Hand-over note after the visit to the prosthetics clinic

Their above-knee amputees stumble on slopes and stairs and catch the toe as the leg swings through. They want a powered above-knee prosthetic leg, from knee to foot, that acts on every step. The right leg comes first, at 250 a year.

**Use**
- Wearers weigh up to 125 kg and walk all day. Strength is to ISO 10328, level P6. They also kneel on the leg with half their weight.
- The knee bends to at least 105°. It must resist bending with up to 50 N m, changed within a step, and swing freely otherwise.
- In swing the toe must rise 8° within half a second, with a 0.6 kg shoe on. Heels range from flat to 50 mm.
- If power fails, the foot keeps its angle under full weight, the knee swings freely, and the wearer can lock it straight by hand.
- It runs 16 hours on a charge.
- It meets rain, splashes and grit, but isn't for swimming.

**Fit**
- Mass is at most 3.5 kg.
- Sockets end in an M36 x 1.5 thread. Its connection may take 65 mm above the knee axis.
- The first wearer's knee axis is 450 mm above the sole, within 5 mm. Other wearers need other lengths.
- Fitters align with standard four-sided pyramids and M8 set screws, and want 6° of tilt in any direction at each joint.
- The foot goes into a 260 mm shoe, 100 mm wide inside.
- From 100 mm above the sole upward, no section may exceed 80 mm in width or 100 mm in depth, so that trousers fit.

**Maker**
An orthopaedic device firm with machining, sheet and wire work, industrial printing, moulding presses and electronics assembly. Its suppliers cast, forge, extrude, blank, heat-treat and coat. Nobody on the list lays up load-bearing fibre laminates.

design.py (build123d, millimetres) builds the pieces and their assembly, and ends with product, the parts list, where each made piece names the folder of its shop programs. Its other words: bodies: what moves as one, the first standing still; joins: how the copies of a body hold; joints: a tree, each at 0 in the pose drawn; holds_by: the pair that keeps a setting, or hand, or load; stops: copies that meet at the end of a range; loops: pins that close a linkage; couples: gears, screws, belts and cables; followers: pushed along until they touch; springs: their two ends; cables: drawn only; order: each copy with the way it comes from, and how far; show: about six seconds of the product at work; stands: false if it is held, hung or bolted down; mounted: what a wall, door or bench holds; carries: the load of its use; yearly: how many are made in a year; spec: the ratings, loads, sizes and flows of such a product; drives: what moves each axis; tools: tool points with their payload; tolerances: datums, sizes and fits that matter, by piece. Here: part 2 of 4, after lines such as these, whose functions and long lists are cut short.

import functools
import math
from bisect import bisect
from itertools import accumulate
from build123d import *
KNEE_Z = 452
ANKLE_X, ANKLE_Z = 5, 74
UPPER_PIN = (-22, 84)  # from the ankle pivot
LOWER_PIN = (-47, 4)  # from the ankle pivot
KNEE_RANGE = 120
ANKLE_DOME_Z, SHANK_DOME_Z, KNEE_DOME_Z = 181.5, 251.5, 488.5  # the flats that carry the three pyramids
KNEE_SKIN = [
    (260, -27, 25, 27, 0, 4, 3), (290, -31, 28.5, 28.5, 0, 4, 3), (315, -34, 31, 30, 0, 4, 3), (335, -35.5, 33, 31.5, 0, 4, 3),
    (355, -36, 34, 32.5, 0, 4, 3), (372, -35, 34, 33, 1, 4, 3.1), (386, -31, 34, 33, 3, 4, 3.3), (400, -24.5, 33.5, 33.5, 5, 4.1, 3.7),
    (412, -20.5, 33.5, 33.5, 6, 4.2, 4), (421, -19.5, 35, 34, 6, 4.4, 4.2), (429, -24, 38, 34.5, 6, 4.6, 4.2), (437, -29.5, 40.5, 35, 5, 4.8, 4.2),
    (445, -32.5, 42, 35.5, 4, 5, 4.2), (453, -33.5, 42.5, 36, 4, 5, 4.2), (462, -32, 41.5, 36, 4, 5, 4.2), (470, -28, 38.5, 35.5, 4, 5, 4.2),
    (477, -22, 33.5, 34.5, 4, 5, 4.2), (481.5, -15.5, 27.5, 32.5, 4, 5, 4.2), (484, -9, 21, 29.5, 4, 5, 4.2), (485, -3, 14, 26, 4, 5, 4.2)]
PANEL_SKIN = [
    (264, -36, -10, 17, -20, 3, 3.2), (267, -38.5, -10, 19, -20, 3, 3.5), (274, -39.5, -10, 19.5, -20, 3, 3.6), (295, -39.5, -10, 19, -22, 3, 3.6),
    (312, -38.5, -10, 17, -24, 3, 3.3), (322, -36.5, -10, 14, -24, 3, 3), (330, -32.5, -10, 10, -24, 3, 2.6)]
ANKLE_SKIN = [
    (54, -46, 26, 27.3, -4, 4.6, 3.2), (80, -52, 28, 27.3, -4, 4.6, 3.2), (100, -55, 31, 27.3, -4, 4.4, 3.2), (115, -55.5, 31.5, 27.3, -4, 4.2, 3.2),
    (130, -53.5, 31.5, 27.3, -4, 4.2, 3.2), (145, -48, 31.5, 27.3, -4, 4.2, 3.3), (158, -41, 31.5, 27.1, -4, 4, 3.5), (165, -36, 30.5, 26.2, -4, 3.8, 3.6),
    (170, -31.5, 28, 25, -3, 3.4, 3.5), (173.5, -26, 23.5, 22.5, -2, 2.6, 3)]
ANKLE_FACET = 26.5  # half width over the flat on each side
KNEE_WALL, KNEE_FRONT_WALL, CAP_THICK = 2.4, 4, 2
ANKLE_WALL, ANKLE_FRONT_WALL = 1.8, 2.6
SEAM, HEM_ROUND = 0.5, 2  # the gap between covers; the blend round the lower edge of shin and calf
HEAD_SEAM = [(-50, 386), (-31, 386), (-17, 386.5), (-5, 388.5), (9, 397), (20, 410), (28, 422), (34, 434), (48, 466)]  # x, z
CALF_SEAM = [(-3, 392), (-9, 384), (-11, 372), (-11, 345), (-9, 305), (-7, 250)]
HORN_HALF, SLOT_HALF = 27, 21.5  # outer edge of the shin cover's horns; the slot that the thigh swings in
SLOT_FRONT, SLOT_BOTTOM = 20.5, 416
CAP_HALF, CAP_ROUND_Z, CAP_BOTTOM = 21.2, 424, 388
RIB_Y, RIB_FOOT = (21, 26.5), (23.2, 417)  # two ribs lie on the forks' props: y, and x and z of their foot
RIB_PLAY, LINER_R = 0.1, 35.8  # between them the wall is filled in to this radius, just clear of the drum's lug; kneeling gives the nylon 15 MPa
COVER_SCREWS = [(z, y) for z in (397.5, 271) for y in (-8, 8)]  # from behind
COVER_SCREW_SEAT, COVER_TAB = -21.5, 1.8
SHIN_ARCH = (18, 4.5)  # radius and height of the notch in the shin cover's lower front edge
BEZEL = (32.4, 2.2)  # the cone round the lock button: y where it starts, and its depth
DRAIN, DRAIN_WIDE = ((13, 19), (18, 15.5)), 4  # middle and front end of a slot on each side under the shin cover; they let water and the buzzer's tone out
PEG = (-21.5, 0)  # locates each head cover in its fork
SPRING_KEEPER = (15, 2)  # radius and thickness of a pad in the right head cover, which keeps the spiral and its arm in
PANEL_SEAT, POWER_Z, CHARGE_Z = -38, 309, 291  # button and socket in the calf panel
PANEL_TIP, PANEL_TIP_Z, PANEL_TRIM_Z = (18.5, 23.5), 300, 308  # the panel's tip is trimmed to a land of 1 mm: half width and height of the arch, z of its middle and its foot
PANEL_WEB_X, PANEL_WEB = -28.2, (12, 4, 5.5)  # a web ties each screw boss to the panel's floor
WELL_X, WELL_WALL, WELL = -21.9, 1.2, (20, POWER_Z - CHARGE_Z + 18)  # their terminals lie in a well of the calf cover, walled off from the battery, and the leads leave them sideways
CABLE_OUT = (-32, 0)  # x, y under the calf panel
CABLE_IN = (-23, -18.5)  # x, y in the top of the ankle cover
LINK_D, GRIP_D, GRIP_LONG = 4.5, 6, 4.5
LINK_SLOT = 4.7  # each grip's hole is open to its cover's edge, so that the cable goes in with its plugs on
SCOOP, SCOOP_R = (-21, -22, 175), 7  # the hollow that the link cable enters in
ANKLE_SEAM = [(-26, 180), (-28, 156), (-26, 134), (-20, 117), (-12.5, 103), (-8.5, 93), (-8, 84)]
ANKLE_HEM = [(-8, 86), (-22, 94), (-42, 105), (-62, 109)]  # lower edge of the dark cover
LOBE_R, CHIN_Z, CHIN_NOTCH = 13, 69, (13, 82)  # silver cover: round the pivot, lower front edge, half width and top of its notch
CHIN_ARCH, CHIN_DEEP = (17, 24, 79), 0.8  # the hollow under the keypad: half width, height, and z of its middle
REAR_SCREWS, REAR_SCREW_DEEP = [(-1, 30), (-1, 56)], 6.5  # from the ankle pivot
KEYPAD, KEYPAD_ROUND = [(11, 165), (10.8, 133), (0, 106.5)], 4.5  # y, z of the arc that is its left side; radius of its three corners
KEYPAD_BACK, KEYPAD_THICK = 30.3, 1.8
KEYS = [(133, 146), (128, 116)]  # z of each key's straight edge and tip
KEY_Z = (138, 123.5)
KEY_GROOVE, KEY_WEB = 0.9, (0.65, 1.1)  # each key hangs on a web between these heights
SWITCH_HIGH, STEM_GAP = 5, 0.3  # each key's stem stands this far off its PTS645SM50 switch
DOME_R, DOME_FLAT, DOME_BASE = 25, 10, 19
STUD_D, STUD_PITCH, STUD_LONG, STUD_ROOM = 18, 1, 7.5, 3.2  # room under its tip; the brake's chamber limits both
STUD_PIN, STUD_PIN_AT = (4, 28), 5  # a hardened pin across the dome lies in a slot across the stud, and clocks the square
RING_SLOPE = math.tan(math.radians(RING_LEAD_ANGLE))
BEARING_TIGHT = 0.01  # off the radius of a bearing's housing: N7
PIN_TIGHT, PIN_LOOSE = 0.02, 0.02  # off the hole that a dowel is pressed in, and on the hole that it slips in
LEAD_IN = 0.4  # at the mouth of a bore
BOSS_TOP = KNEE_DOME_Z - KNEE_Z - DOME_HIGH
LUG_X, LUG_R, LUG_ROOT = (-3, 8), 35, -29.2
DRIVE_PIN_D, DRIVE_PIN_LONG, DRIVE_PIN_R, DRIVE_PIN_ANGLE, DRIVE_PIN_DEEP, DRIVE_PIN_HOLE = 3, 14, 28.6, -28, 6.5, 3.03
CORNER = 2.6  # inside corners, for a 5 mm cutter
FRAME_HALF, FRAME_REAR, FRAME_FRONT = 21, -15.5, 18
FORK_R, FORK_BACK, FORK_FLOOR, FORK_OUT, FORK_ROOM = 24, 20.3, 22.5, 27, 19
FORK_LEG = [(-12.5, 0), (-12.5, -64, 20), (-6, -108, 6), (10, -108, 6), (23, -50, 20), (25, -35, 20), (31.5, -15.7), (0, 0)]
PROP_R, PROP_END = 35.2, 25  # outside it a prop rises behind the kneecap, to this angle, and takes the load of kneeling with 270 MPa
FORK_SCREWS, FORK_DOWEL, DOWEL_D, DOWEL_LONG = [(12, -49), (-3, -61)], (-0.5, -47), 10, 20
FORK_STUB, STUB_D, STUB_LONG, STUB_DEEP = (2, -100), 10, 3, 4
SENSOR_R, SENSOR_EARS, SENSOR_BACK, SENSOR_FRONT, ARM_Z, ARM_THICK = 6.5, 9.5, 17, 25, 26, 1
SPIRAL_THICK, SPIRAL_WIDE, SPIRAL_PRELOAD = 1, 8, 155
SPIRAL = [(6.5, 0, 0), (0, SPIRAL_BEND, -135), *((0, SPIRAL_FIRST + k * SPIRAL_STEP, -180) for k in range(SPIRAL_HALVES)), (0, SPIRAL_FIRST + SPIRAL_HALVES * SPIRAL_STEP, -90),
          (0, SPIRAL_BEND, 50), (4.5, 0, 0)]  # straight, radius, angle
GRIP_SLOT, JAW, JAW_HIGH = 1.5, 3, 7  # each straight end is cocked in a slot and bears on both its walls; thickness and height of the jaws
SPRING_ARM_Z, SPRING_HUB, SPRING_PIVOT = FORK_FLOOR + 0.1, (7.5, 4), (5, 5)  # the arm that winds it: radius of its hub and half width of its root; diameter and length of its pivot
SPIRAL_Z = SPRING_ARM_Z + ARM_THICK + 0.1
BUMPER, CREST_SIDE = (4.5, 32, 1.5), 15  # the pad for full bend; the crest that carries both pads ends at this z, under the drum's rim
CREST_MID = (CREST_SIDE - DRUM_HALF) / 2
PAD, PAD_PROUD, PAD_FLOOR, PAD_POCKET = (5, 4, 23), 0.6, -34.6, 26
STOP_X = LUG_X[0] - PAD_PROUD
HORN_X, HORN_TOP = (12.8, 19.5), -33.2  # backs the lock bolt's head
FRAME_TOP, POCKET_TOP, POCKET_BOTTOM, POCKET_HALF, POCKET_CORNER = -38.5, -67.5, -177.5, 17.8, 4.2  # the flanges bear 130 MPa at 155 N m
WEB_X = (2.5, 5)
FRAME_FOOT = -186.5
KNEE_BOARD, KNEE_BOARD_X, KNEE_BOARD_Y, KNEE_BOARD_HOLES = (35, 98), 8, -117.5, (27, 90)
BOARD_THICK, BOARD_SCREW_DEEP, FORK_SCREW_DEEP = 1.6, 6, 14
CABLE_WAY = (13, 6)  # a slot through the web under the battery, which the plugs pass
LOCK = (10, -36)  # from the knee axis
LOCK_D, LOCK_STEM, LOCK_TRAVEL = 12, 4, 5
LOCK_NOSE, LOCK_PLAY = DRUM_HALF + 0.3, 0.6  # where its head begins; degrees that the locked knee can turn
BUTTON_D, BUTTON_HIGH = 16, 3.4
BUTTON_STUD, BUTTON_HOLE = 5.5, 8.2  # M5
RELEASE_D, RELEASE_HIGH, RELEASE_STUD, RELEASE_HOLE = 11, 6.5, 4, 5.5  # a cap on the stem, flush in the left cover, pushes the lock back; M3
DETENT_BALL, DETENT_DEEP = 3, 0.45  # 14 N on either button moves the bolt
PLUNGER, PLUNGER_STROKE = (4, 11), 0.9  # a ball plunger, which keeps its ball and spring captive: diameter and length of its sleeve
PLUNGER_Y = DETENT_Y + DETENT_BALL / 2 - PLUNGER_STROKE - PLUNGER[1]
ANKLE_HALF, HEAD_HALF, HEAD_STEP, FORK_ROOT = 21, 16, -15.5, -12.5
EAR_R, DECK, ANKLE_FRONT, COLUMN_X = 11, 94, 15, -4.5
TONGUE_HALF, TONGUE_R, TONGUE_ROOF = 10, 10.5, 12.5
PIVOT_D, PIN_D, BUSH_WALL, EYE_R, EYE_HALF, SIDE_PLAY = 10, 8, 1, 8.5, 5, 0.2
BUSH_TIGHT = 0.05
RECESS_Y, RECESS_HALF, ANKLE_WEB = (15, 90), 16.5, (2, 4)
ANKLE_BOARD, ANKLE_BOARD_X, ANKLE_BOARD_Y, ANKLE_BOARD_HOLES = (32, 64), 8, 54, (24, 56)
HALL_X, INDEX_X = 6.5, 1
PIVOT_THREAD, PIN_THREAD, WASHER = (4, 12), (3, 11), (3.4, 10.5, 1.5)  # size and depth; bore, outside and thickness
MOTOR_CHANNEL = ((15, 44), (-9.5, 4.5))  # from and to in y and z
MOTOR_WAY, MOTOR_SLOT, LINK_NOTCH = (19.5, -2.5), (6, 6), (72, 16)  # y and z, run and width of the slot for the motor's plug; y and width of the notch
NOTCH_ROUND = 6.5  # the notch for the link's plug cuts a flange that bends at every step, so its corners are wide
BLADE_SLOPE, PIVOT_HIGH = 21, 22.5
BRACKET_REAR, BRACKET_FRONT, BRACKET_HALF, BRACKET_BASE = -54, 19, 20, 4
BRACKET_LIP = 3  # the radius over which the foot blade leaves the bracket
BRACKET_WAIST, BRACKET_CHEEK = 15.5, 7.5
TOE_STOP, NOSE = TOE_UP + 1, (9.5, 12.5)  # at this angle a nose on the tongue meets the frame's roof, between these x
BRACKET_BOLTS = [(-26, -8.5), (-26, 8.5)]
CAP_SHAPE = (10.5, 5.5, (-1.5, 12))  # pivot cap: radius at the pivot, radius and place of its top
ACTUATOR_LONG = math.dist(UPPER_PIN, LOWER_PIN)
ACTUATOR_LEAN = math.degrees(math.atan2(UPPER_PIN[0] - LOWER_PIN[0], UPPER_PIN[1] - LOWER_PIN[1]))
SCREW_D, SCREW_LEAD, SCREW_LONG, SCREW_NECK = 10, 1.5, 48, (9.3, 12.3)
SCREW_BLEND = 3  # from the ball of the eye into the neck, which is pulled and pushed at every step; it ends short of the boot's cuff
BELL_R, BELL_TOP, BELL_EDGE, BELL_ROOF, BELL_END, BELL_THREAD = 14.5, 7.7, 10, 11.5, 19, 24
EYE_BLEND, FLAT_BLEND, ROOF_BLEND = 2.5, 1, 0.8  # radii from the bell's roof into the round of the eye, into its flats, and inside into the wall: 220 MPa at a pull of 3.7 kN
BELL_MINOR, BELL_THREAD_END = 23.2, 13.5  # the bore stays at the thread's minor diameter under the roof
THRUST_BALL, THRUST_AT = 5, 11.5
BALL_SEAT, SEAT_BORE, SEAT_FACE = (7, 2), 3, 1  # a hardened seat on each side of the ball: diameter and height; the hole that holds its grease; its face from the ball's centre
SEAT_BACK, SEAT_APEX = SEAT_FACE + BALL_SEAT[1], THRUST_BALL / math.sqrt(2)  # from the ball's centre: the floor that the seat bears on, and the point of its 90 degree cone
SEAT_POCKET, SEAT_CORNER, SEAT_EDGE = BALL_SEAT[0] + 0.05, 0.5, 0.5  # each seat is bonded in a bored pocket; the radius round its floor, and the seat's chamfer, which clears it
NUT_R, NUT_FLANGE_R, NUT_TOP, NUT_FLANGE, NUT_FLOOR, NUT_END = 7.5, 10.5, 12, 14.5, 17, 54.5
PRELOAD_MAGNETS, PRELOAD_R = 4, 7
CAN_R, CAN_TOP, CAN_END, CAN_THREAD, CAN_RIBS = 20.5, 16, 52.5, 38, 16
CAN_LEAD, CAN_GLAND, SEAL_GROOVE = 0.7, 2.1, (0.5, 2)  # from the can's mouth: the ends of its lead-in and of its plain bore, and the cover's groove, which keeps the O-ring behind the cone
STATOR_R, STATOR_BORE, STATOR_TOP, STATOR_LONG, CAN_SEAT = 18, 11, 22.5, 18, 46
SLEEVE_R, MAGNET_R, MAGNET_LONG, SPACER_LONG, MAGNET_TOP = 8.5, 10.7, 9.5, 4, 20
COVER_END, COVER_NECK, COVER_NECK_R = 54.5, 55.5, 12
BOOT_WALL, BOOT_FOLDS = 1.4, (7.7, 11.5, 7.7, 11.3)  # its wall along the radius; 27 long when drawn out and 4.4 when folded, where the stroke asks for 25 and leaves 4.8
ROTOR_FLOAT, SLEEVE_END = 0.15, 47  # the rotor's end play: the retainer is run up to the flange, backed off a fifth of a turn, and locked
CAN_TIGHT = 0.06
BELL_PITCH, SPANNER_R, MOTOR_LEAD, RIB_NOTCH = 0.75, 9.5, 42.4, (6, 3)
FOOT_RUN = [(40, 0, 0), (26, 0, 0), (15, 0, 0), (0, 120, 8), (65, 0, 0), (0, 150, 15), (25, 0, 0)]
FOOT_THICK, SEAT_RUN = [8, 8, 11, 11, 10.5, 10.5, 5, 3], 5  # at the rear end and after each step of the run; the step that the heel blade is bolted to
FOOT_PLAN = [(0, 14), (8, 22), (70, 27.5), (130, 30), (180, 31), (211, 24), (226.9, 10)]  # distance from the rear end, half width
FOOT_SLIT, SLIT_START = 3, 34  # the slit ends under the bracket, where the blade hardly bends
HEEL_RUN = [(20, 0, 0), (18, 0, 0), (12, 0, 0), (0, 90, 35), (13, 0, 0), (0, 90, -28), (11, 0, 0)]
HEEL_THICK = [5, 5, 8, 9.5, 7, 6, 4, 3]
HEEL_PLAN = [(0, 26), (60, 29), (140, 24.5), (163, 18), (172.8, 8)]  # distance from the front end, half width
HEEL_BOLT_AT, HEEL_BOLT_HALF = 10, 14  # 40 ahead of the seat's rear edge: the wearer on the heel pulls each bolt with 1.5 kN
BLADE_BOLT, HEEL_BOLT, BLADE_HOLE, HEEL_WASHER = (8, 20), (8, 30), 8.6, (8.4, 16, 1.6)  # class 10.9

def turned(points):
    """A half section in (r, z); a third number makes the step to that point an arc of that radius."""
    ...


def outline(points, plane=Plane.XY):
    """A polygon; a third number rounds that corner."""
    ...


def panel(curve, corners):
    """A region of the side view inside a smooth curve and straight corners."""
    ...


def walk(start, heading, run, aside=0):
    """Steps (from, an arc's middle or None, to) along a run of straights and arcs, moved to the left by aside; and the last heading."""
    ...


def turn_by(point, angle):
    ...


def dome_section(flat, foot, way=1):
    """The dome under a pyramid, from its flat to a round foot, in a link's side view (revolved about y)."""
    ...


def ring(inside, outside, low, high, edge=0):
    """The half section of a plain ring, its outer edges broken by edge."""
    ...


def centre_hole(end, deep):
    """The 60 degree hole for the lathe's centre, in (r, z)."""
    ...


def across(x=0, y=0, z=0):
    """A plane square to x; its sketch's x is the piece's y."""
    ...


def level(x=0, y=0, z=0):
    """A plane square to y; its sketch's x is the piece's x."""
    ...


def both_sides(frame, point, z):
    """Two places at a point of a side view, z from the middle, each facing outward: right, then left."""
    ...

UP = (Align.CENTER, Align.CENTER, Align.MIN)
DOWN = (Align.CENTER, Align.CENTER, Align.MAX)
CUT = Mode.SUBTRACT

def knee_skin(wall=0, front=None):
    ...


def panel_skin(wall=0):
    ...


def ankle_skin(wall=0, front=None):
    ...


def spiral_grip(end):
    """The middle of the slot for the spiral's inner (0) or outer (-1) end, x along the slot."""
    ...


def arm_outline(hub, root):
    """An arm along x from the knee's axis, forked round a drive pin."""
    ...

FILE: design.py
def spring_jaws():
    """The middle of the slot between the spring arm's jaws, in that arm's own axes."""
    return Rot(0, 0, -DRIVE_PIN_ANGLE) * spiral_grip(0)


def make_spring_arm():
    """Turns with the thigh, under the spiral, and holds its inner end between two jaws."""
    with BuildPart() as arm:
        extrude(arm_outline(*SPRING_HUB), ARM_THICK, dir=(0, 0, 1))
        Cylinder(SPRING_PIVOT[0] / 2 - 0.03, SPRING_PIVOT[1], align=DOWN)
        with BuildSketch(Plane.XY.offset(ARM_THICK)):
            with Locations(spring_jaws()):
                RectangleRounded(SPIRAL[0][0], GRIP_SLOT + 2 * JAW, 1.5)
                Rectangle(2 * SPIRAL[0][0], GRIP_SLOT, mode=CUT)
        extrude(amount=JAW_HIGH)
    return arm.part


def sensor_key(play=0):
    with BuildSketch() as key:
        Circle(2 + play)
        with Locations((-3 - play, 0)):
            Rectangle(3, 6, mode=CUT)
    return key.sketch


def make_sensor_arm():
    with BuildPart() as arm:
        with BuildSketch():
            add(arm_outline(4.5, 3))
            add(sensor_key(0.05), mode=CUT)
        extrude(amount=ARM_THICK)
    return arm.part


def on_flexion_stop(along, off=0):
    """A point on the flank of the drum's boss at full flexion, off it by off."""
    return turn_by((-DOME_BASE - off, along), KNEE_RANGE)


def make_bumper():
    with BuildPart() as bumper:
        with BuildSketch():
            RectangleRounded(*BUMPER[:2], 1)
        extrude(amount=BUMPER[2])
    return bumper.part


def make_extension_pad():
    with BuildPart() as pad:
        Box(*PAD)
    return pad.part


def board_pocket(half, low, high, holes, middle):
    """The room under a board, which leaves a pad for each of its screws."""
    w, h = holes[0] / 2 - 3.5, holes[1] / 2 - 3.5
    quarter = lambda end, way: [(middle + way * h, half, 2.6), (middle + way * h, w, 2), (end, w, 2.6)]
    right = quarter(low, -1)[::-1] + quarter(high, 1)
    return right + [(y, -z, r) for y, z, r in reversed(right)]


def frame_crest():
    """Front and rear corner of the slope that carries the pad for full bend."""
    crest, heel = on_flexion_stop(BOSS_TOP - BUMPER[0] - 0.5, BUMPER[2]), on_flexion_stop(BOSS_TOP, BUMPER[2])
    return crest, (FRAME_REAR, heel[1] + (heel[1] - crest[1]) / (heel[0] - crest[0]) * (FRAME_REAR - heel[0]))


def frame_pocket():
    return [(y, z, CORNER) for y, z in ((POCKET_TOP, POCKET_HALF), (POCKET_BOTTOM, POCKET_HALF), (POCKET_BOTTOM, -POCKET_HALF), (POCKET_TOP, -POCKET_HALF))]


def make_shank_frame():
    """An H-section between the forks and the lower dome: battery behind, board in front, gauges on its flanges."""
    dome, (crest, heel) = SHANK_DOME_Z - KNEE_Z, frame_crest()
    horn = [(FRAME_FRONT, FRAME_TOP - 11), (HORN_X[1], FRAME_TOP - 5), (HORN_X[1], HORN_TOP), (HORN_X[0], HORN_TOP), (HORN_X[0], FRAME_TOP, CORNER)]
    with BuildPart() as frame:
        extrude(outline([(FRAME_REAR, FRAME_FOOT), (FRAME_FRONT, FRAME_FOOT), *horn, (STOP_X, FRAME_TOP, CORNER), (STOP_X, crest[1]), crest, heel]), FRAME_HALF, both=True)
        with Locations((0, FRAME_TOP, CREST_SIDE)):
            Box(20, 20, 10, align=(Align.MAX, Align.MIN, Align.MIN), mode=CUT)
        with BuildSketch(level(LUG_X[0], PAD_FLOOR, CREST_MID)):
            RectangleRounded(2 * PAD[0], PAD_POCKET, 1.5)
        extrude(amount=10, mode=CUT)
        revolve(dome_section(dome, FRAME_FOOT, -1), Axis.Y)
        extrude(outline(frame_pocket(), across(WEB_X[0])), 20, dir=(-1, 0, 0), mode=CUT)
        extrude(outline(frame_pocket(), across(KNEE_BOARD_X)), 20, dir=(1, 0, 0), mode=CUT)
        extrude(outline(board_pocket(POCKET_HALF, POCKET_BOTTOM, POCKET_TOP, KNEE_BOARD_HOLES, KNEE_BOARD_Y), across(WEB_X[1])), 10, dir=(1, 0, 0), mode=CUT)
        with Locations(across(sum(WEB_X) / 2, KNEE_BOARD_Y)):
            with GridLocations(KNEE_BOARD_HOLES[1], KNEE_BOARD_HOLES[0], 2, 2):
                Cylinder(1.25, 10, mode=CUT)  # M2.5
        with BuildSketch(across(sum(WEB_X) / 2, POCKET_BOTTOM + CABLE_WAY[1] / 2)):
            SlotCenterToCenter(*CABLE_WAY, rotation=90)
        extrude(amount=4, both=True, mode=CUT)
        with Locations([across(0, z - KNEE_Z, y) for z, y in COVER_SCREWS]):
            Cylinder(1.7, 40, mode=CUT)
        with Locations([place for at in FORK_SCREWS for place in both_sides(Location(), at, FRAME_HALF)]):
            Hole(2.5, FORK_SCREW_DEEP)  # M5
        with Locations(both_sides(Location(), FORK_DOWEL, FRAME_HALF)):
            CounterSinkHole((DOWEL_D - PIN_TIGHT) / 2, DOWEL_D / 2 + LEAD_IN, FRAME_HALF, 90)
        with Locations(both_sides(Location(), FORK_STUB, FRAME_HALF)):
            CounterSinkHole(STUB_D / 2, STUB_D / 2 + LEAD_IN, STUB_DEEP, 90)
        with Locations((*LOCK, CREST_SIDE)):
            Cylinder(LOCK_D / 2 + 0.03, 10, align=UP, mode=CUT)  # the cradle for the lock bolt's head
        with Locations(level(LOCK[0], PLUNGER_Y)):
            Cylinder(PLUNGER[0] / 2 + 0.025, 15, align=UP, mode=CUT)
        with Locations(level(0, dome)):
            Cylinder(STUD_D / 2, STUD_LONG + STUD_ROOM, align=UP, mode=CUT)
        with Locations((0, dome + STUD_PIN_AT)):
            Hole((STUD_PIN[0] - PIN_TIGHT) / 2)
    return frame.part


def make_lock_bolt():
    """Pushed in, its head stands between the drum's lug and the frame's horn; at rest the lug passes the thin stem."""
    head, stem, top, tip = LOCK_D / 2 - 0.02, LOCK_STEM / 2 - 0.02, FORK_OUT + LOCK_TRAVEL, -FORK_OUT - RELEASE_STUD
    reach = math.sqrt((DETENT_BALL / 2) ** 2 - (DETENT_BALL / 2 - DETENT_DEEP + 0.02) ** 2)
    grooves = [p for z in (0, LOCK_TRAVEL) for p in ((stem, z - reach), (stem, z + reach, DETENT_BALL / 2))]
    with BuildPart() as bolt:
        revolve(turned([(0, tip), (1.15, tip), (1.5, tip + 0.35), (1.5, -FORK_OUT - 1), (1.15, -FORK_OUT - 1), (1.15, -FORK_OUT), (stem, -FORK_OUT), *grooves,
                        (stem, LOCK_NOSE), (head - 0.3, LOCK_NOSE), (head, LOCK_NOSE + 0.3), (head, top), (2.5, top), (2.5, top - BUTTON_HOLE), (0, top - BUTTON_HOLE)]))
    return bolt.part


def make_lock_release():
    r = RELEASE_D / 2
    with BuildPart() as cap:
        revolve(turned([(1.5, 0), (r, 0), (r, RELEASE_HIGH - 0.6), (r - 0.6, RELEASE_HIGH), (0, RELEASE_HIGH), (0, RELEASE_HOLE), (1.5, RELEASE_HOLE)]))  # M3
    return cap.part


def make_lock_button():
    r = BUTTON_D / 2
    with BuildPart() as button:
        revolve(turned([(0, -BUTTON_STUD), (2, -BUTTON_STUD), (2.5, 0.5 - BUTTON_STUD), (2.5, -1.5), (1.9, -1.5), (1.9, 0), (r, 0), (r, 1.4), (0, BUTTON_HIGH, -17)]))  # M5 stud
    return button.part


def bare_board(size, holes):
    with BuildPart() as board:
        with BuildSketch():
            RectangleRounded(*size, 3)
            with GridLocations(*holes, 2, 2):
                Circle(1.35, mode=CUT)
        extrude(amount=BOARD_THICK)
    return board.part


def make_knee_board():
    return bare_board(KNEE_BOARD, KNEE_BOARD_HOLES)


def make_ankle_board():
    return bare_board(ANKLE_BOARD, ANKLE_BOARD_HOLES)


# ================================================================ knee covers, drawn where they sit
@functools.cache
def knee_shell():
    """The one shell that the four large covers are cut from."""
    with BuildPart() as shell:
        add(knee_skin())
        fillet(shell.faces().sort_by(Axis.Z)[0].edges(), HEM_ROUND)
        add(knee_skin(KNEE_WALL, KNEE_FRONT_WALL), mode=CUT)
        with Locations((SLOT_FRONT, 0, SLOT_BOTTOM)):
            Box(80, 2 * SLOT_HALF, 90, align=(Align.MAX, Align.CENTER, Align.MIN), mode=CUT)
        with Locations((0, 0, KNEE_SKIN[0][0])):
            Cylinder(DOME_BASE + 0.3, 8, mode=CUT)
    return shell.part


@functools.cache
def head_room(grow):
    """What the two head covers take of the shell."""
    with BuildPart() as room:
        extrude(panel([(x + grow / 2, z - grow) for x, z in HEAD_SEAM], [(HEAD_SEAM[-1][0], 500), (HEAD_SEAM[0][0], 500)]), 45, both=True)
        with Locations((SLOT_FRONT - 2, 0, 400)):
            Box(50, 2 * (HORN_HALF - grow), 110, align=(Align.MIN, Align.CENTER, Align.MIN), mode=CUT)
    return room.part


def calf_side(grow):
    return panel([(x + grow, z) for x, z in CALF_SEAM], [(-60, CALF_SEAM[-1][1]), (-60, CALF_SEAM[0][1])])


def kneecap_outline(grow):
    with BuildSketch(across(SLOT_FRONT - 1)) as shape:
        with Locations((0, CAP_ROUND_Z)):
            Ellipse(CAP_HALF + grow, CAP_ROUND_Z - CAP_BOTTOM + grow)
            Rectangle(2 * (CAP_HALF + grow), 80, align=(Align.CENTER, Align.MIN))
    return shape.sketch


def cover_bosses(places, start, end, radius, inside):
    """Bosses along x for the cover screws, trimmed within the wall."""
    with BuildPart() as bosses:
        with Locations([across(min(start, end), y, z) for z, y in places]):
            Cylinder(radius, abs(end - start), align=UP)
        add(inside, mode=Mode.INTERSECT)
    return bosses.part

def make_shin_cover():
    with BuildPart() as recess:
        extrude(kneecap_outline(SEAM), 30)
        add(knee_skin(CAP_THICK), mode=CUT)  # the kneecap lies on this floor all over
    with BuildPart() as ribs:
        with Locations((RIB_FOOT[0], 0, RIB_FOOT[1])):
            Box(30, 2 * RIB_Y[1], 80, align=(Align.MIN, Align.CENTER, Align.MIN))
        with BuildSketch(Plane(KNEE)):
            Circle(PROP_R + RIB_PLAY)
            with Locations((RIB_PLAY, 0)):
                add(outline(FORK_LEG))
        extrude(amount=30, both=True, mode=CUT)
        with Locations(KNEE):
            Cylinder(LINER_R, 2 * RIB_Y[0], mode=CUT)
        add(knee_skin(1), mode=Mode.INTERSECT)
    with BuildPart() as cover:
        add(knee_shell())
        add(head_room(SEAM / 2), mode=CUT)
        extrude(calf_side(SEAM / 2), 45, both=True, mode=CUT)
        add(ribs.part)
        add(recess.part, mode=CUT)
        with Locations((0, 0, KNEE_SKIN[0][0])):
            Box(30, 2 * DOME_BASE + 0.8, 8, align=(Align.MAX, Align.CENTER, Align.CENTER), mode=CUT)
        with Locations(across(0, 0, KNEE_SKIN[0][0] + SHIN_ARCH[1] - SHIN_ARCH[0])):
            Cylinder(SHIN_ARCH[0], 30, align=UP, mode=CUT)
        add(cover_bosses(COVER_SCREWS[2:], FRAME_FRONT, 40, 4, knee_skin(1)))
        add(cover_bosses(COVER_SCREWS[:2], FRAME_FRONT, 30.5, 4, knee_skin(1)))
        with Locations([across(FRAME_FRONT, y, z) for z, y in COVER_SCREWS]):
            Cylinder(2, 6.5, align=UP, mode=CUT)  # for the inserts
        with BuildSketch(Plane.XY.offset(KNEE_SKIN[0][0])):
            for way in (1, -1):
                SlotCenterPoint(*((x, way * y) for x, y in DRAIN), DRAIN_WIDE)
        extrude(amount=KNEE_WALL + 0.5, mode=CUT)
    return cover.part


def make_kneecap():
    with BuildPart() as cap:
        extrude(kneecap_outline(0).moved(Pos(1, 0, 0)), 30)
        add(knee_skin(), mode=Mode.INTERSECT)
        add(knee_skin(CAP_THICK), mode=CUT)
    return cap.part


@functools.cache
def head_cover_blank():
    """The right head cover, before its hole for the lock."""
    z, y = COVER_SCREWS[0]
    with BuildPart() as cover:
        add(knee_shell())
        add(head_room(-SEAM / 2), mode=Mode.INTERSECT)
        split(bisect_by=Plane.XZ.offset(SEAM / 2), keep=Keep.TOP)
        add(cover_bosses([(z, y)], -40, FRAME_REAR - COVER_TAB, 4.6, knee_skin(1)))
        with Locations(across(COVER_SCREW_SEAT, y, z)):
            Cylinder(1.7, 10, mode=CUT)
            Cylinder(3.1, 20, align=DOWN, mode=CUT)
        with Locations(level(PEG[0], -FORK_OUT, KNEE_Z + PEG[1])):
            Cylinder(2.4, 6, align=DOWN)
            Cylinder(1.35, 3, align=UP)
    return cover.part


def make_right_head_cover():
    with BuildPart() as cover:
        add(head_cover_blank())
        with Locations(KNEE * Pos(0, 0, SPIRAL_Z + SPIRAL_WIDE + 0.4)):
            Cylinder(SPRING_KEEPER[0], SPRING_KEEPER[1], align=UP)
        with Locations(level(LOCK[0], -FORK_OUT, KNEE_Z + LOCK[1])):
            Cylinder(BUTTON_D / 2 + 0.7, 12, align=DOWN, mode=CUT)
        with Locations(level(LOCK[0], -BEZEL[0], KNEE_Z + LOCK[1])):
            Cone(BUTTON_D / 2 + 0.6 + BEZEL[1], BUTTON_D / 2 + 0.6, BEZEL[1], align=DOWN, mode=CUT)
    return cover.part


def make_left_head_cover():
    with BuildPart() as cover:
        add(mirror(head_cover_blank(), Plane.XZ, mode=Mode.PRIVATE))
        with Locations(level(LOCK[0], FORK_OUT, KNEE_Z + LOCK[1])):
            Cylinder(RELEASE_D / 2 + 0.4, 12, align=UP, mode=CUT)
    return cover.part


def make_calf_cover():
    top, low, well = HEAD_SEAM[0][1] - SEAM / 2, COVER_SCREWS[2][0], (POWER_Z + CHARGE_Z) / 2
    with BuildPart() as shelves:
        with Locations((FRAME_REAR, 0, top - 0.8)):
            Box(30, 28, 1.6, align=(Align.MAX, Align.CENTER, Align.CENTER))
        with Locations([(FRAME_REAR, way * 14.4, low) for way in (1, -1)]):
            Box(30, 2, 10, align=(Align.MAX, Align.CENTER, Align.CENTER))
        with Locations((WELL_X + WELL_WALL, 0, well)):
            Box(30, *(side + 2 * WELL_WALL for side in WELL), align=(Align.MAX, Align.CENTER, Align.CENTER))
        with Locations((WELL_X, 0, well)):
            Box(30, *WELL, align=(Align.MAX, Align.CENTER, Align.MAX), mode=CUT)  # open below, for the leads
        add(knee_skin(1), mode=Mode.INTERSECT)
    with BuildPart() as cover:
        add(knee_shell())
        extrude(calf_side(-SEAM / 2), 45, both=True, mode=Mode.INTERSECT)
        add(head_room(SEAM / 2), mode=CUT)
        add(shelves.part)
        for z0, z1 in ((top - 1.6, COVER_SCREWS[0][0] + 5), (low - 5, low + 5)):  # tabs that the cover screws clamp to the frame
            with Locations((FRAME_REAR, 0, z0)):
                Box(COVER_TAB, 28, z1 - z0, align=(Align.MAX, Align.CENTER, Align.MIN))
        with Locations([across(FRAME_REAR, y, z) for z, y in COVER_SCREWS]):
            Cylinder(1.7, 6, mode=CUT)
        with BuildSketch(across(FRAME_REAR - COVER_TAB - 0.2)):  # windows under the calf panel
            with Locations((0, low + 1.5)):
                RectangleRounded(26.4, 14, 4)
        extrude(amount=-30, mode=CUT)
        with BuildSketch(across(WELL_X, 0, well)):
            RectangleRounded(*WELL, 6)
        extrude(amount=-30, mode=CUT)
    return cover.part


def make_calf_panel():
    with BuildPart() as seats:
        with Locations([across(PANEL_SEAT + 2, 0, z) for z in (POWER_Z, CHARGE_Z)]):
            Cylinder(8, 6, align=DOWN)
        with Locations([(PANEL_WEB_X, y, z) for z, y in COVER_SCREWS[2:]]):
            Box(*PANEL_WEB, align=(Align.MAX, Align.CENTER, Align.MAX))
        add(panel_skin(1), mode=Mode.INTERSECT)
    with BuildPart() as cover:
        add(panel_skin())
        add(panel_skin(KNEE_WALL - 0.2), mode=CUT)
        add(knee_skin(-0.15), mode=CUT)
        with BuildSketch(across(0, 0, PANEL_TRIM_Z)):
            Rectangle(50, 30, align=(Align.CENTER, Align.MIN))
            with Locations((0, PANEL_TIP_Z - PANEL_TRIM_Z)):
                Ellipse(*PANEL_TIP, mode=CUT)
        extrude(amount=-45, mode=CUT)
        add(seats.part)
        add(cover_bosses(COVER_SCREWS[2:], -45, FRAME_REAR - COVER_TAB, 4.6, panel_skin(1)))
        with Locations([across(COVER_SCREW_SEAT, y, z) for z, y in COVER_SCREWS[2:]]):
            Cylinder(1.7, 10, mode=CUT)
            Cylinder(3.1, 30, align=DOWN, mode=CUT)
        with Locations([across(PANEL_SEAT, 0, z) for z in (POWER_Z, CHARGE_Z)]):
            Cylinder(4.15, 10, mode=CUT)
            Cylinder(5.4, 10, align=DOWN, mode=CUT)
        with Locations((*CABLE_OUT, PANEL_SKIN[0][0])):
            Cylinder(GRIP_D / 2 + 0.02, 9, mode=CUT)
            Box(10, LINK_SLOT, 9, align=(Align.MIN, Align.CENTER, Align.CENTER), mode=CUT)
    return cover.part


# ================================================================ ankle frame and foot bracket
def under_pin(down, forward=0):
    """A point of the ankle frame's side view, measured along and across the actuator from its upper pin."""
    x, y = turn_by((forward, -down), -ACTUATOR_LEAN)
    return UPPER_PIN[0] + x, UPPER_PIN[1] + y


def make_ankle_frame():
    dome, cheek = ANKLE_DOME_Z - ANKLE_Z, 7
    armpit = under_pin(cheek, (COLUMN_X - under_pin(cheek)[0]) / math.cos(math.radians(ACTUATOR_LEAN)))
    corner = under_pin(cheek, -cheek)
    side = [(-EAR_R, -EAR_R, EAR_R - 0.1), (EAR_R, -EAR_R, EAR_R - 0.1), (EAR_R, 4, 10), (ANKLE_FRONT, TONGUE_ROOF - 1, 3), (ANKLE_FRONT, DECK),
            (UPPER_PIN[0] - 4, DECK), (*corner, cheek), (*armpit, 4.2), (COLUMN_X, 55, 40), (-EAR_R, 15, 20)]
    recess = lambda low, high: [(y, z, POCKET_CORNER) for y, z in ((high, RECESS_HALF), (low, RECESS_HALF), (low, -RECESS_HALF), (high, -RECESS_HALF))]
    slot = EYE_HALF + SIDE_PLAY
    with BuildPart() as frame:
        extrude(outline(side), ANKLE_HALF, both=True)
        for way in (1, -1):  # room for the cover, its bosses and the link cable
            for corners in ([(HEAD_STEP, 60), (HEAD_STEP, DECK), (-40, DECK), (-40, 60)], [(ANKLE_FRONT, DECK - 4), (ANKLE_FRONT, DECK), (ANKLE_FRONT - 4, DECK)]):
                extrude(outline(corners, Plane.XY.offset(way * HEAD_HALF)), 10, dir=(0, 0, way), mode=CUT)
        revolve(dome_section(dome, DECK).moved(Pos(-ANKLE_X, 0, 0)), Axis((-ANKLE_X, 0, 0), (0, 1, 0)))
        extrude(outline([(60, slot), (DECK + 1, slot, 4.2), (DECK + 1, -slot, 4.2), (60, -slot)], across(FORK_ROOT)), 30, dir=(-1, 0, 0), mode=CUT)
        with Locations((0, TONGUE_ROOF, 0)):
            Box(40, 30, 2 * (TONGUE_HALF + SIDE_PLAY), align=(Align.CENTER, Align.MAX, Align.CENTER), mode=CUT)
        extrude(outline(recess(*RECESS_Y), across(ANKLE_BOARD_X)), 20, dir=(1, 0, 0), mode=CUT)
        extrude(outline(board_pocket(RECESS_HALF, *RECESS_Y, ANKLE_BOARD_HOLES, ANKLE_BOARD_Y), across(ANKLE_WEB[1])), 10, dir=(1, 0, 0), mode=CUT)
        extrude(outline([(MOTOR_CHANNEL[0][a], MOTOR_CHANNEL[1][b], POCKET_CORNER) for a, b in ((0, 0), (1, 0), (1, 1), (0, 1))], across(ANKLE_WEB[0])), 15, dir=(-1, 0, 0), mode=CUT)
        with Locations(across(ANKLE_BOARD_X, ANKLE_BOARD_Y)), GridLocations(ANKLE_BOARD_HOLES[1], ANKLE_BOARD_HOLES[0], 2, 2):
            Cylinder(1.25, BOARD_SCREW_DEEP, align=DOWN, mode=CUT)  # M2.5
        with BuildSketch(across(sum(ANKLE_WEB) / 2, *MOTOR_WAY)):
            SlotCenterToCenter(*MOTOR_SLOT, rotation=90)
        extrude(amount=3, both=True, mode=CUT)
        with BuildSketch(Plane.XY.offset(HEAD_HALF)):
            with Locations((ANKLE_BOARD_X, LINK_NOTCH[0])):
                RectangleRounded(20, LINK_NOTCH[1], NOTCH_ROUND, align=(Align.MIN, Align.CENTER))
        extrude(amount=10, mode=CUT)
        with Locations(level(HALL_X, TONGUE_ROOF)):
            Cylinder(2, 6, mode=CUT)
        for at, d, half in (((0, 0), PIVOT_D, ANKLE_HALF), (UPPER_PIN, PIN_D, HEAD_HALF)):
            with Locations(both_sides(Location(), at, half)):
                CounterSinkHole(d / 2, d / 2 + LEAD_IN, half, 90)
        with Locations([(*at, way * ANKLE_HALF) for at in REAR_SCREWS for way in (1, -1)]):
            Cylinder(1.5, 2 * REAR_SCREW_DEEP, mode=CUT)  # M3
        with Locations(level(-ANKLE_X, dome)):
            Cylinder(STUD_D / 2, STUD_LONG + STUD_ROOM, align=DOWN, mode=CUT)
        with Locations((-ANKLE_X, dome - STUD_PIN_AT)):
            Hole((STUD_PIN[0] - PIN_TIGHT) / 2)
    return frame.part


def bracket_pin():
    """The actuator's lower pin in the bracket's side view, whose x runs along the foot blade."""
    x, y = turn_by(LOWER_PIN, BLADE_SLOPE)
    return x, y + PIVOT_HIGH


def bracket_nose():
    """Rear and front end of the toe-up stop in the bracket's side view."""
    return [(x, y + PIVOT_HIGH) for x, y in (turn_by((at, TONGUE_ROOF), BLADE_SLOPE - TOE_STOP) for at in NOSE)]


def make_foot_bracket():
    x, y = bracket_pin()
    cheek, top, (rear, front) = BRACKET_CHEEK, PIVOT_HIGH + TONGUE_R, bracket_nose()
    side = [(BRACKET_REAR, 0), (BRACKET_FRONT, 0, BRACKET_LIP), (BRACKET_FRONT, BRACKET_BASE), (TONGUE_R, BRACKET_BASE + 3, 4.2), (TONGUE_R, top), front, rear, (rear[0] - 3, top, 4.2),
            (-6.5, top, 7), (-15, BRACKET_WAIST, 6), (x + 12, BRACKET_WAIST, 6), (x + 5, y + cheek, 6), (BRACKET_REAR, y + cheek, cheek)]
    with BuildPart() as bracket:
        extrude(outline(side), BRACKET_HALF, both=True)
        for way in (1, -1):
            extrude(outline([(-60, BRACKET_BASE), (20, BRACKET_BASE), (20, 40), (-60, 40)], Plane.XY.offset(way * HEAD_HALF)), 10, dir=(0, 0, way), mode=CUT)
            extrude(outline([(-17, 40), (-17, 9, 8), (20, 9), (20, 40)], Plane.XY.offset(way * TONGUE_HALF)), 12, dir=(0, 0, way), mode=CUT)
        slot = EYE_HALF + SIDE_PLAY
        extrude(outline([(-60, slot), (x + 12, slot, 4.2), (x + 12, -slot, 4.2), (-60, -slot)], level()), 30, dir=(0, 1, 0), mode=CUT)
        for at, d, half in (((0, PIVOT_HIGH), PIVOT_D + 2 * BUSH_WALL, TONGUE_HALF), ((x, y), PIN_D, HEAD_HALF)):
            with Locations(both_sides(Location(), at, half)):
                CounterSinkHole(d / 2, d / 2 + LEAD_IN, half, 90)
        with Locations([level(u, 0, z) for u, z in BRACKET_BOLTS]):
            Cylinder(4, 25, align=UP, mode=CUT)  # M8
        with Locations(level(INDEX_X, top)):
            Cylinder(1.55, 4, mode=CUT)  # index magnet
    return bracket.part


def hinge_pin(d, half, thread, deep):
    r = d / 2 - 0.015
    end = [(0, half - deep), (thread / 2, half - deep), (thread / 2, half), (r - 0.5, half), (r, half - 0.5)]
    with BuildPart() as pin:
        revolve(turned(end + [(a, -z) for a, z in reversed(end)]))
    return pin.part


def make_pivot_pin():
    return hinge_pin(PIVOT_D, ANKLE_HALF, *PIVOT_THREAD)


def make_actuator_pin():
    return hinge_pin(PIN_D, HEAD_HALF, *PIN_THREAD)


def plain_bush(d, half):
    with BuildPart() as bush:
        revolve(ring((d + BUSH_TIGHT) / 2, (d + BUSH_TIGHT) / 2 + BUSH_WALL, -half, half, 0.3))  # its bore closes to size when it is pressed in
    return bush.part


def make_pivot_bush():
    return plain_bush(PIVOT_D, TONGUE_HALF)


def make_eye_bush():
    return plain_bush(PIN_D, EYE_HALF)


def make_pin_washer():
    with BuildPart() as washer:
        revolve(ring(WASHER[0] / 2, WASHER[1] / 2, 0, WASHER[2]))
        chamfer(washer.faces().sort_by(Axis.Z)[-1].outer_wire().edges(), 0.3)
    return washer.part


# ================================================================ actuator, along -z from its upper pin
def eye_section(neck, blend):
    """The ball of a rod end and its blend into the neck, in (r, z)."""
    centre = Vector(neck + blend, math.sqrt((EYE_R + blend) ** 2 - (neck + blend) ** 2))
    touch = centre.normalized() * EYE_R
    return [(0, -EYE_R), (EYE_R, 0, -EYE_R), (touch.X, touch.Y, -EYE_R), (neck, centre.Y, blend)]


def seat_pocket(mouth, way):
    """The pocket for a ball seat, from its mouth to the axis, in (r, z); way is the side of the ball that it lies on."""
    r, floor = SEAT_POCKET / 2, way * SEAT_BACK - THRUST_AT
    return [(r + LEAD_IN, mouth), (r, mouth + way * LEAD_IN), (r, floor - way * SEAT_CORNER), (r - SEAT_CORNER, floor, -way * SEAT_CORNER), (0, floor)]


def make_ball_seat():
    """The thrust ball bears on this cone, hardened to 60 HRC, ground and greased; drawn from the ball's centre."""
    r, bore = BALL_SEAT[0] / 2, SEAT_BORE / 2
    with BuildPart() as seat:
        revolve(turned([(SEAT_APEX - SEAT_FACE, SEAT_FACE), (r, SEAT_FACE), (r, SEAT_BACK - SEAT_EDGE), (r - SEAT_EDGE, SEAT_BACK), (bore, SEAT_BACK), (bore, SEAT_APEX - bore)]))
    return seat.part


def make_top_unit():
    """The upper eye and the bell that takes the rotor's thrust; the eye keeps its full width down to the roof."""
    r, seat = BELL_THREAD / 2, BELL_R - 0.5 + CAN_TIGHT / 2
    with BuildPart() as unit:
        revolve(turned([(0, EYE_R), (EYE_R, 0, EYE_R), (EYE_R, EYE_BLEND - BELL_TOP), (EYE_R + EYE_BLEND, -BELL_TOP, -EYE_BLEND), (BELL_R - 2, -BELL_TOP), (BELL_R, -BELL_EDGE),
                        (BELL_R, -CAN_TOP), (seat, -CAN_TOP), (seat, 0.4 - BELL_END), (seat - 0.4, -BELL_END), (r, -BELL_END), (r, -BELL_THREAD_END), (BELL_MINOR / 2, 0.3 - BELL_THREAD_END),
                        (BELL_MINOR / 2, -BELL_ROOF - ROOF_BLEND), (BELL_MINOR / 2 - ROOF_BLEND, -BELL_ROOF, -ROOF_BLEND), *seat_pocket(-BELL_ROOF, 1)]))
        for way in (1, -1):
            flat = [(way * EYE_HALF, -BELL_TOP, FLAT_BLEND), (way * BELL_R, -BELL_TOP), (way * BELL_R, EYE_R), (way * EYE_HALF, EYE_R)]
            extrude(outline(flat, across()), BELL_R, both=True, mode=CUT)
        with Locations(level()):
            Cylinder(PIN_D / 2 + BUSH_WALL, 20, mode=CUT)
    return unit.part


def make_screw():
    """The lower eye and the M10 x 1.5 screw, which locks itself in the rotor; drawn from its own pin."""
    r, high = SCREW_D / 2, SCREW_NECK[1]
    with BuildPart() as screw:
        revolve(turned([*eye_section(r - 1, SCREW_BLEND), (r - 1, high), (r, high), (r, SCREW_LONG - 1), (r - 1, SCREW_LONG), *centre_hole(SCREW_LONG, -2)[::-1]]))
        with Locations((0, EYE_HALF + 5, 0), (0, -EYE_HALF - 5, 0)):
            Box(20, 10, 2 * (EYE_R - 1), mode=CUT)
        with Locations(level()):
            Cylinder(PIN_D / 2 + BUSH_WALL, 20, mode=CUT)
    return screw.part


def make_rotor_nut():
    r = NUT_R - 0.015  # slides in its bearing, which thus takes no thrust
    with BuildPart() as nut:
        revolve(turned([(0, -NUT_FLOOR), (SCREW_D / 2, -NUT_FLOOR), (SCREW_D / 2, -NUT_END), (r - 0.5, -NUT_END), (r, 0.5 - NUT_END),
                        (r, -NUT_FLANGE), (NUT_FLANGE_R, -NUT_FLANGE), (NUT_FLANGE_R, -NUT_TOP), *seat_pocket(-NUT_TOP, -1)]))
        with Locations((0, 0, -NUT_TOP)), PolarLocations(PRELOAD_R, PRELOAD_MAGNETS):
            Cylinder(1.55, 1, align=DOWN, mode=CUT)
    return nut.part


def make_retainer():
    """Under the pull of stance the rotor's flange seats on this ring and is braked."""
    r, top = BELL_THREAD / 2, NUT_FLANGE + ROTOR_FLOAT
    with BuildPart() as retainer:
        revolve(turned([(NUT_R + 0.15, -top), (r - 0.4, -top), (r, -top - 0.4), (r, -BELL_END), (NUT_R + 0.15, -BELL_END)]))
        with Locations((0, 0, -BELL_END)), PolarLocations(SPANNER_R, 2):
            Cylinder(1, 2.5, align=UP, mode=CUT)  # for a pin spanner
    return retainer.part


def make_magnet_sleeve():
    lip = MAGNET_TOP + 2 * MAGNET_LONG + SPACER_LONG
    with BuildPart() as sleeve:
        revolve(turned([(NUT_R + 0.025, -MAGNET_TOP), (SLEEVE_R - 0.025, -MAGNET_TOP), (SLEEVE_R - 0.025, -lip), (MAGNET_R - 0.5, -lip), (MAGNET_R - 0.5, -lip - 1),
                        (SLEEVE_R + 0.2, -lip - 1), (SLEEVE_R + 0.2, -SLEEVE_END), (NUT_R + 0.025, -SLEEVE_END)]))
    return sleeve.part


def make_magnet_spacer():
    with BuildPart() as spacer:
        revolve(ring(SLEEVE_R, MAGNET_R - 0.3, 0, SPACER_LONG))
    return spacer.part


def rib_notches(z):
    """The notches that leave ribs round an end of the motor."""
    with BuildSketch(Plane.XY.offset(z)) as notches:
        with PolarLocations(CAN_R + 1, CAN_RIBS):
            SlotCenterToCenter(*RIB_NOTCH)
    return notches.sketch


def make_motor_can():
    r, seat = CAN_THREAD / 2, CAN_SEAT
    gland = [(r + 0.1 + CAN_LEAD * RING_SLOPE, -CAN_END), (r + 0.1, CAN_LEAD - CAN_END), (r + 0.1, CAN_GLAND - CAN_END), (r, CAN_GLAND - CAN_END)]
    with BuildPart() as can:
        revolve(turned([(BELL_R - 0.5, -CAN_TOP), (CAN_R - 2, -CAN_TOP), (CAN_R, -CAN_TOP - 2), (CAN_R, -CAN_END), *gland,
                        (r, 1.5 - seat), (STATOR_R + 0.02, 1.5 - seat), (STATOR_R + 0.02, -STATOR_TOP), (STATOR_R - 1, -STATOR_TOP), (STATOR_R - 1, -BELL_END), (BELL_R - 0.5, -BELL_END)]))
        extrude(rib_notches(-CAN_TOP), -1.5, mode=CUT)
        with Locations(across(CAN_R, 0, -MOTOR_LEAD)):
            Cylinder(1.75, 8, mode=CUT)  # the motor's lead is fed out from the room round the lower end turns, and then gets its plug
    return can.part


def make_motor_cover():
    r, seat, (low, high) = CAN_THREAD / 2, CAN_SEAT, (z - CAN_END for z in SEAL_GROOVE)
    with BuildPart() as cover:
        revolve(turned([(12.4, -seat), (r - 0.6, -seat), (r, -seat - 0.6), (r, high), (r - 0.7, high), (r - 0.7, low), (r, low), (r, -CAN_END), (CAN_R, -CAN_END), (CAN_R, -CAN_END - 1),
                        (CAN_R - 1, -COVER_END), (COVER_NECK_R, -COVER_END), (COVER_NECK_R, -COVER_NECK), (10.5, -COVER_NECK), (10.5, -CAN_END), (12 - BEARING_TIGHT / 2, -CAN_END), (12 - BEARING_TIGHT / 2, -seat - 0.4)]))
        extrude(rib_notches(-COVER_END), 1, mode=CUT)
    return cover.part


def boot_line():
    """The inner face of the lower boot, in (r, z): its cuff on the cover, two folds, its cuff on the screw."""
    top, (low, high) = -COVER_NECK - 0.2, (s - ACTUATOR_LONG for s in SCREW_NECK)
    folds = [(r, top + k * (high - top) / (len(BOOT_FOLDS) + 1)) for k, r in enumerate(BOOT_FOLDS, 1)]
    return [(COVER_NECK_R, -COVER_END), (COVER_NECK_R, top), *folds, (SCREW_D / 2 + 0.2, high), (SCREW_D / 2 - 1, high), (SCREW_D / 2 - 1, low)]


def make_lower_boot():
    line = boot_line()
    cuff = line[-3][0] + BOOT_WALL
    with BuildPart() as boot:
        revolve(turned(line + [(cuff, line[-1][1]), (cuff, line[-2][1] - 0.6), *((r + BOOT_WALL, z) for r, z in reversed(line[:-3]))]))
    return boot.part


def make_upper_boot():
    """A ribbed sleeve that seals the bell to the can."""
    top = BELL_EDGE
    with BuildPart() as boot:
        revolve(turned([(BELL_R, -CAN_TOP), (BELL_R, -top), (BELL_R + 1, -top), (BELL_R + 1, -top - 1.5), (BELL_R + 1, -top - 3.5, 1.05), (BELL_R + 1, 1 - CAN_TOP), (BELL_R + 2, -CAN_TOP)]))
    return boot.part


# ================================================================ ankle covers, drawn where they sit
@functools.cache
def ankle_shell():
    with BuildPart() as shell:
        add(ankle_skin())
        add(ankle_skin(ANKLE_WALL, ANKLE_FRONT_WALL), mode=CUT)
        with Locations((0, 0, ANKLE_SKIN[-1][0])):
            Cylinder(DOME_BASE + 0.3, 10, mode=CUT)
        Box(200, 2 * ANKLE_FACET, 400, mode=Mode.INTERSECT)
    return shell.part


def keypad_outline(plane, grow=0):
    with BuildSketch(plane) as shape:
        with BuildLine():
            for way in (1, -1):
                ThreePointArc(*((way * y, z) for y, z in KEYPAD))
            Line(KEYPAD[0], (-KEYPAD[0][0], KEYPAD[0][1]))
        make_face()
        fillet(shape.vertices(), KEYPAD_ROUND)
        if grow:
            offset(amount=grow)
    return shape.sketch


def key_outlines(plane, grow=0):
    with BuildSketch(plane) as keys:
        for edge, tip in KEYS:
            way = math.copysign(1, tip - edge)
            with BuildLine():
                a, b, c = (-5 - grow, edge - way * grow), (5 + grow, edge - way * grow), (0, tip + way * 1.6 * grow)
                Line(a, b)
                RadiusArc(b, c, -way * 20)
                RadiusArc(c, a, -way * 20)
            make_face()
        fillet(keys.vertices(), 1.4 + grow)
    return keys.sketch


def cap_outline(plane, grow=0):
    big, small, top = CAP_SHAPE
    way = math.degrees(math.atan2(top[1], top[0]))
    open_by = math.degrees(math.acos((big - small) / math.hypot(*top)))
    touch = lambda centre, r, side: Vector(centre) + Vector(r + grow, 0).rotate(Axis.Z, way + side * open_by)
    with BuildSketch(plane) as shape:
        Circle(big + grow)
        with Locations(top):
            Circle(small + grow)
        add(outline([tuple(p)[:2] for p in (touch((0, 0), big, -1), touch(top, small, -1), touch(top, small, 1), touch((0, 0), big, 1))]))
    return shape.sketch

def make_ankle_front_cover():
    pin = (ANKLE_X + UPPER_PIN[0], ANKLE_Z + UPPER_PIN[1])
    with BuildPart() as inserts:
        for way in (1, -1):
            with Locations(level(pin[0], way * (HEAD_HALF + 7), pin[1])):
                Cylinder(4.5, 14)
        with Locations(across(KEYPAD_BACK, 0, sum(KEY_Z) / 2 + 7)):
            Box(27, 56, 2 * 1.9)  # backs the keypad's recess
        add(ankle_skin(1.2), mode=Mode.INTERSECT)
    with BuildPart() as chin:
        with BuildSketch(across(ANKLE_X + LOBE_R, 0, CHIN_ARCH[2])):
            Ellipse(*CHIN_ARCH[:2])
        extrude(amount=20)
        add(ankle_skin(CHIN_DEEP), mode=CUT)
    with BuildPart() as bowl:
        with Locations(SCOOP):
            Sphere(SCOOP_R + 1.6)
        add(ankle_skin(1.2), mode=Mode.INTERSECT)
    with BuildPart() as cover:
        add(ankle_shell())
        add(bowl.part)
        with Locations(SCOOP):
            Sphere(SCOOP_R, mode=CUT)
        with BuildSketch(Plane.XZ):
            add(Plane.XZ.to_local_coords(panel([(x + SEAM / 2, z) for x, z in ANKLE_SEAM], [(ANKLE_X - LOBE_R + SEAM / 2, ANKLE_Z), (ANKLE_X + 6, CHIN_Z - 5), (40, CHIN_Z + 2), (40, 180)])))
            with Locations((ANKLE_X + SEAM / 2, ANKLE_Z)):
                Circle(LOBE_R)
        extrude(amount=40, both=True, mode=Mode.INTERSECT)
        add(inserts.part)
        add(chin.part, mode=CUT)
        extrude(outline([(-CHIN_NOTCH[0], 50), (CHIN_NOTCH[0], 50), (*CHIN_NOTCH, 3), (-CHIN_NOTCH[0], CHIN_NOTCH[1], 3)], across(10)), 30, dir=(1, 0, 0), mode=CUT)
        extrude(cap_outline(Plane((ANKLE_X, 0, ANKLE_Z), (1, 0, 0), (0, -1, 0)), 0.25), 40, both=True, mode=CUT)
        extrude(keypad_outline(across(KEYPAD_BACK), 0.25), 5, dir=(1, 0, 0), mode=CUT)
        extrude(key_outlines(across(KEYPAD_BACK), KEY_GROOVE), 5, both=True, mode=CUT)
        with Locations(level(pin[0], 0, pin[1])):
            Cylinder(1.7, 60, mode=CUT)
        with Locations(both_sides(ANKLE, UPPER_PIN, ANKLE_FACET)):
            CounterSinkHole(3.2, 4, ANKLE_FACET - HEAD_HALF - 3, 90)
        with Locations((*CABLE_IN, ANKLE_SKIN[-1][0])):
            Cylinder(GRIP_D / 2 + 0.02, 16, mode=CUT)
            Box(10, LINK_SLOT, 16, align=(Align.MAX, Align.CENTER, Align.CENTER), mode=CUT)
    return cover.part


def make_ankle_rear_cover():
    with BuildPart() as tabs:
        for x, z in REAR_SCREWS:
            for way in (1, -1):
                with BuildSketch(level(ANKLE_X + x - 16, way * (ANKLE_HALF + 1.1), ANKLE_Z + z + 6 * (z < 40))):
                    SlotCenterToCenter(34, 10, rotation=20 * (z < 40))
                extrude(amount=1.1, both=True)
    with BuildPart() as roots:
        for way in (1, -1):
            with Locations((-30, way * (ANKLE_HALF + 3), ANKLE_Z + REAR_SCREWS[1][1]), (-25, way * (ANKLE_HALF + 3), ANKLE_Z + REAR_SCREWS[0][1] + 10)):
                Box(6, 5, 7)
        add(ankle_skin(1.2), mode=Mode.INTERSECT)
    with BuildPart() as cover:
        add(ankle_shell())
        extrude(panel([(x - SEAM / 2, z) for x, z in ANKLE_SEAM], [(-70, ANKLE_SEAM[-1][1]), (-70, 180)]), 40, both=True, mode=Mode.INTERSECT)
        extrude(panel(ANKLE_HEM, [(-75, ANKLE_HEM[-1][1]), (-75, 50), (0, 50), (0, ANKLE_HEM[0][1])]), 40, both=True, mode=CUT)
        add(roots.part)
        add(tabs.part)
        for x, z in REAR_SCREWS:
            for way in (1, -1):
                with Locations(Plane((ANKLE_X + x, way * (ANKLE_HALF + 2.2), ANKLE_Z + z), z_dir=(0, way, 0))):
                    CounterSinkHole(1.7, 3.36, 4, 90)
    return cover.part


def make_pivot_cap():
    thick = ANKLE_FACET - ANKLE_HALF + 0.2
    with BuildPart() as cap:
        extrude(cap_outline(Plane.XY), thick, dir=(0, 0, 1))
        chamfer(cap.faces().sort_by(Axis.Z)[-1].edges(), 0.6)
        with Locations((0, 0, thick)):
            CounterBoreHole(2.25, 4, 2.4)
    return cap.part


def make_left_pivot_cap():
    with BuildPart() as cap:
        add(mirror(make_pivot_cap(), Plane.XY, mode=Mode.PRIVATE))
    return cap.part


def make_keypad():
    """Lies flat in its recess, z outward; each key has a stem that reaches its switch."""
    tip = ANKLE_X + ANKLE_BOARD_X + BOARD_THICK + SWITCH_HIGH + STEM_GAP
    with BuildPart() as pad:
        extrude(keypad_outline(Plane.XY), KEYPAD_THICK, dir=(0, 0, 1))
        extrude(key_outlines(Plane.XY, 2 * KEY_GROOVE), KEY_WEB[0], dir=(0, 0, 1), mode=CUT)
        extrude(key_outlines(Plane.XY.offset(KEY_WEB[1]), KEY_GROOVE), 2, dir=(0, 0, 1), mode=CUT)
        extrude(key_outlines(Plane.XY.offset(KEY_WEB[1])), 1.4, dir=(0, 0, 1))
        with Locations([(0, z, KEY_WEB[0]) for z in KEY_Z]):
            Cone(2.3, 2.7, KEYPAD_BACK + KEY_WEB[0] - tip, align=DOWN)
    return pad.part


# ================================================================ foot
def blade_plan(rows):
    """A blade's outline in the flat: x along it, y across."""
    right = [(s, -half, 0.5 * half if 0 < k < len(rows) - 1 else 4) for k, (s, half) in enumerate(rows)]
    return right + [(s, -y, r) for s, y, r in reversed(right)]


def along_run(run, distance):
    """Where a run that starts level at the origin is after distance, and its heading there."""
    part = []
    for straight, radius, angle in run:
        long = straight + radius * math.radians(abs(angle))
        share = min(max(distance / long, 0), 1)
        part += [(straight * share, radius, angle * share)] if share else []
        distance -= long
    steps, heading = walk((0, 0), 0, part)
    return (steps[-1][2] if steps else Vector()), heading


def heel_seat():
    """Distance along the foot blade to the front of the flat that the heel blade is bolted to."""
    return sum(straight + radius * math.radians(abs(angle)) for straight, radius, angle in FOOT_RUN[:SEAT_RUN])


def on_run(run, distance, z=0):
    """A plane on the upper face of a blade, its normal pointing to the left of the run."""
    at, heading = along_run(run, distance)
    return Plane((at.X, at.Y, z), x_dir=(0, 0, 1), z_dir=Vector(0, 1).rotate(Axis.Z, heading))


def underside(run, thick, side):
    """Steps (from, middle, to) along a blade's tapered face, which lies to the left (1) or right (-1) of its run."""
    face = lambda k, t: walk((0, 0), 0, run, side * t)[0][k]
    return [(face(k, a)[0], face(k, (a + b) / 2)[1], face(k, b)[2]) for k, (a, b) in enumerate(zip(thick, thick[1:]))]


def leaf_side(run, thick, side):
    with BuildSketch() as shape:
        with BuildLine():
            upper, lower = walk((0, 0), 0, run)[0], underside(run, thick, side)
            for a, middle, b in upper + lower:
                ThreePointArc(a, middle, b) if middle else Line(a, b)
            Line(upper[0][0], lower[0][0])
            Line(upper[-1][2], lower[-1][2])
        make_face()
    return shape.sketch


def leaf_plan(run, plan):
    """A blade's outline as it is seen from above."""
    return [(along_run(run, s)[0].X, y, r) for s, y, r in blade_plan(plan)]


def leaf(run, plan, thick, side):
    """A blade: its side view, trimmed to its plan."""
    with BuildPart() as blade:
        extrude(leaf_side(run, thick, side), 40, both=True)
        extrude(outline(leaf_plan(run, plan), level()), 120, both=True, mode=Mode.INTERSECT)
    return blade.part


@functools.cache
def foot_leaf():
    return leaf(FOOT_RUN, FOOT_PLAN, FOOT_THICK, -1)


@functools.cache
def heel_leaf():
    return leaf(HEEL_RUN, HEEL_PLAN, HEEL_THICK, 1)


def foot_holes():
    """Distance along the foot blade, and across it, of the bracket's bolts and then the heel's."""
    return [*((u - BRACKET_REAR, z) for u, z in BRACKET_BOLTS), *((heel_seat() - HEEL_BOLT_AT, way * HEEL_BOLT_HALF) for way in (1, -1))]


def make_foot_blade():
    with BuildPart() as blade:
        add(foot_leaf())
        with BuildSketch(Plane(on_run(FOOT_RUN, SLIT_START).origin, x_dir=(1, 0, 0), z_dir=(0, 1, 0))):
            SlotCenterPoint((100, 0), (0, 0), FOOT_SLIT)
        extrude(amount=90, both=True, mode=CUT)
        with Locations([on_run(FOOT_RUN, *at) for at in foot_holes()]):
            Hole(BLADE_HOLE / 2, 2 * max(FOOT_THICK))
    return blade.part


def make_heel_blade():
    with BuildPart() as blade:
        add(heel_leaf())
        with Locations([on_run(HEEL_RUN, HEEL_BOLT_AT, way * HEEL_BOLT_HALF) for way in (1, -1)]):
            Cylinder(BLADE_HOLE / 2, 4 * HEEL_THICK[0], mode=CUT)
    return blade.part
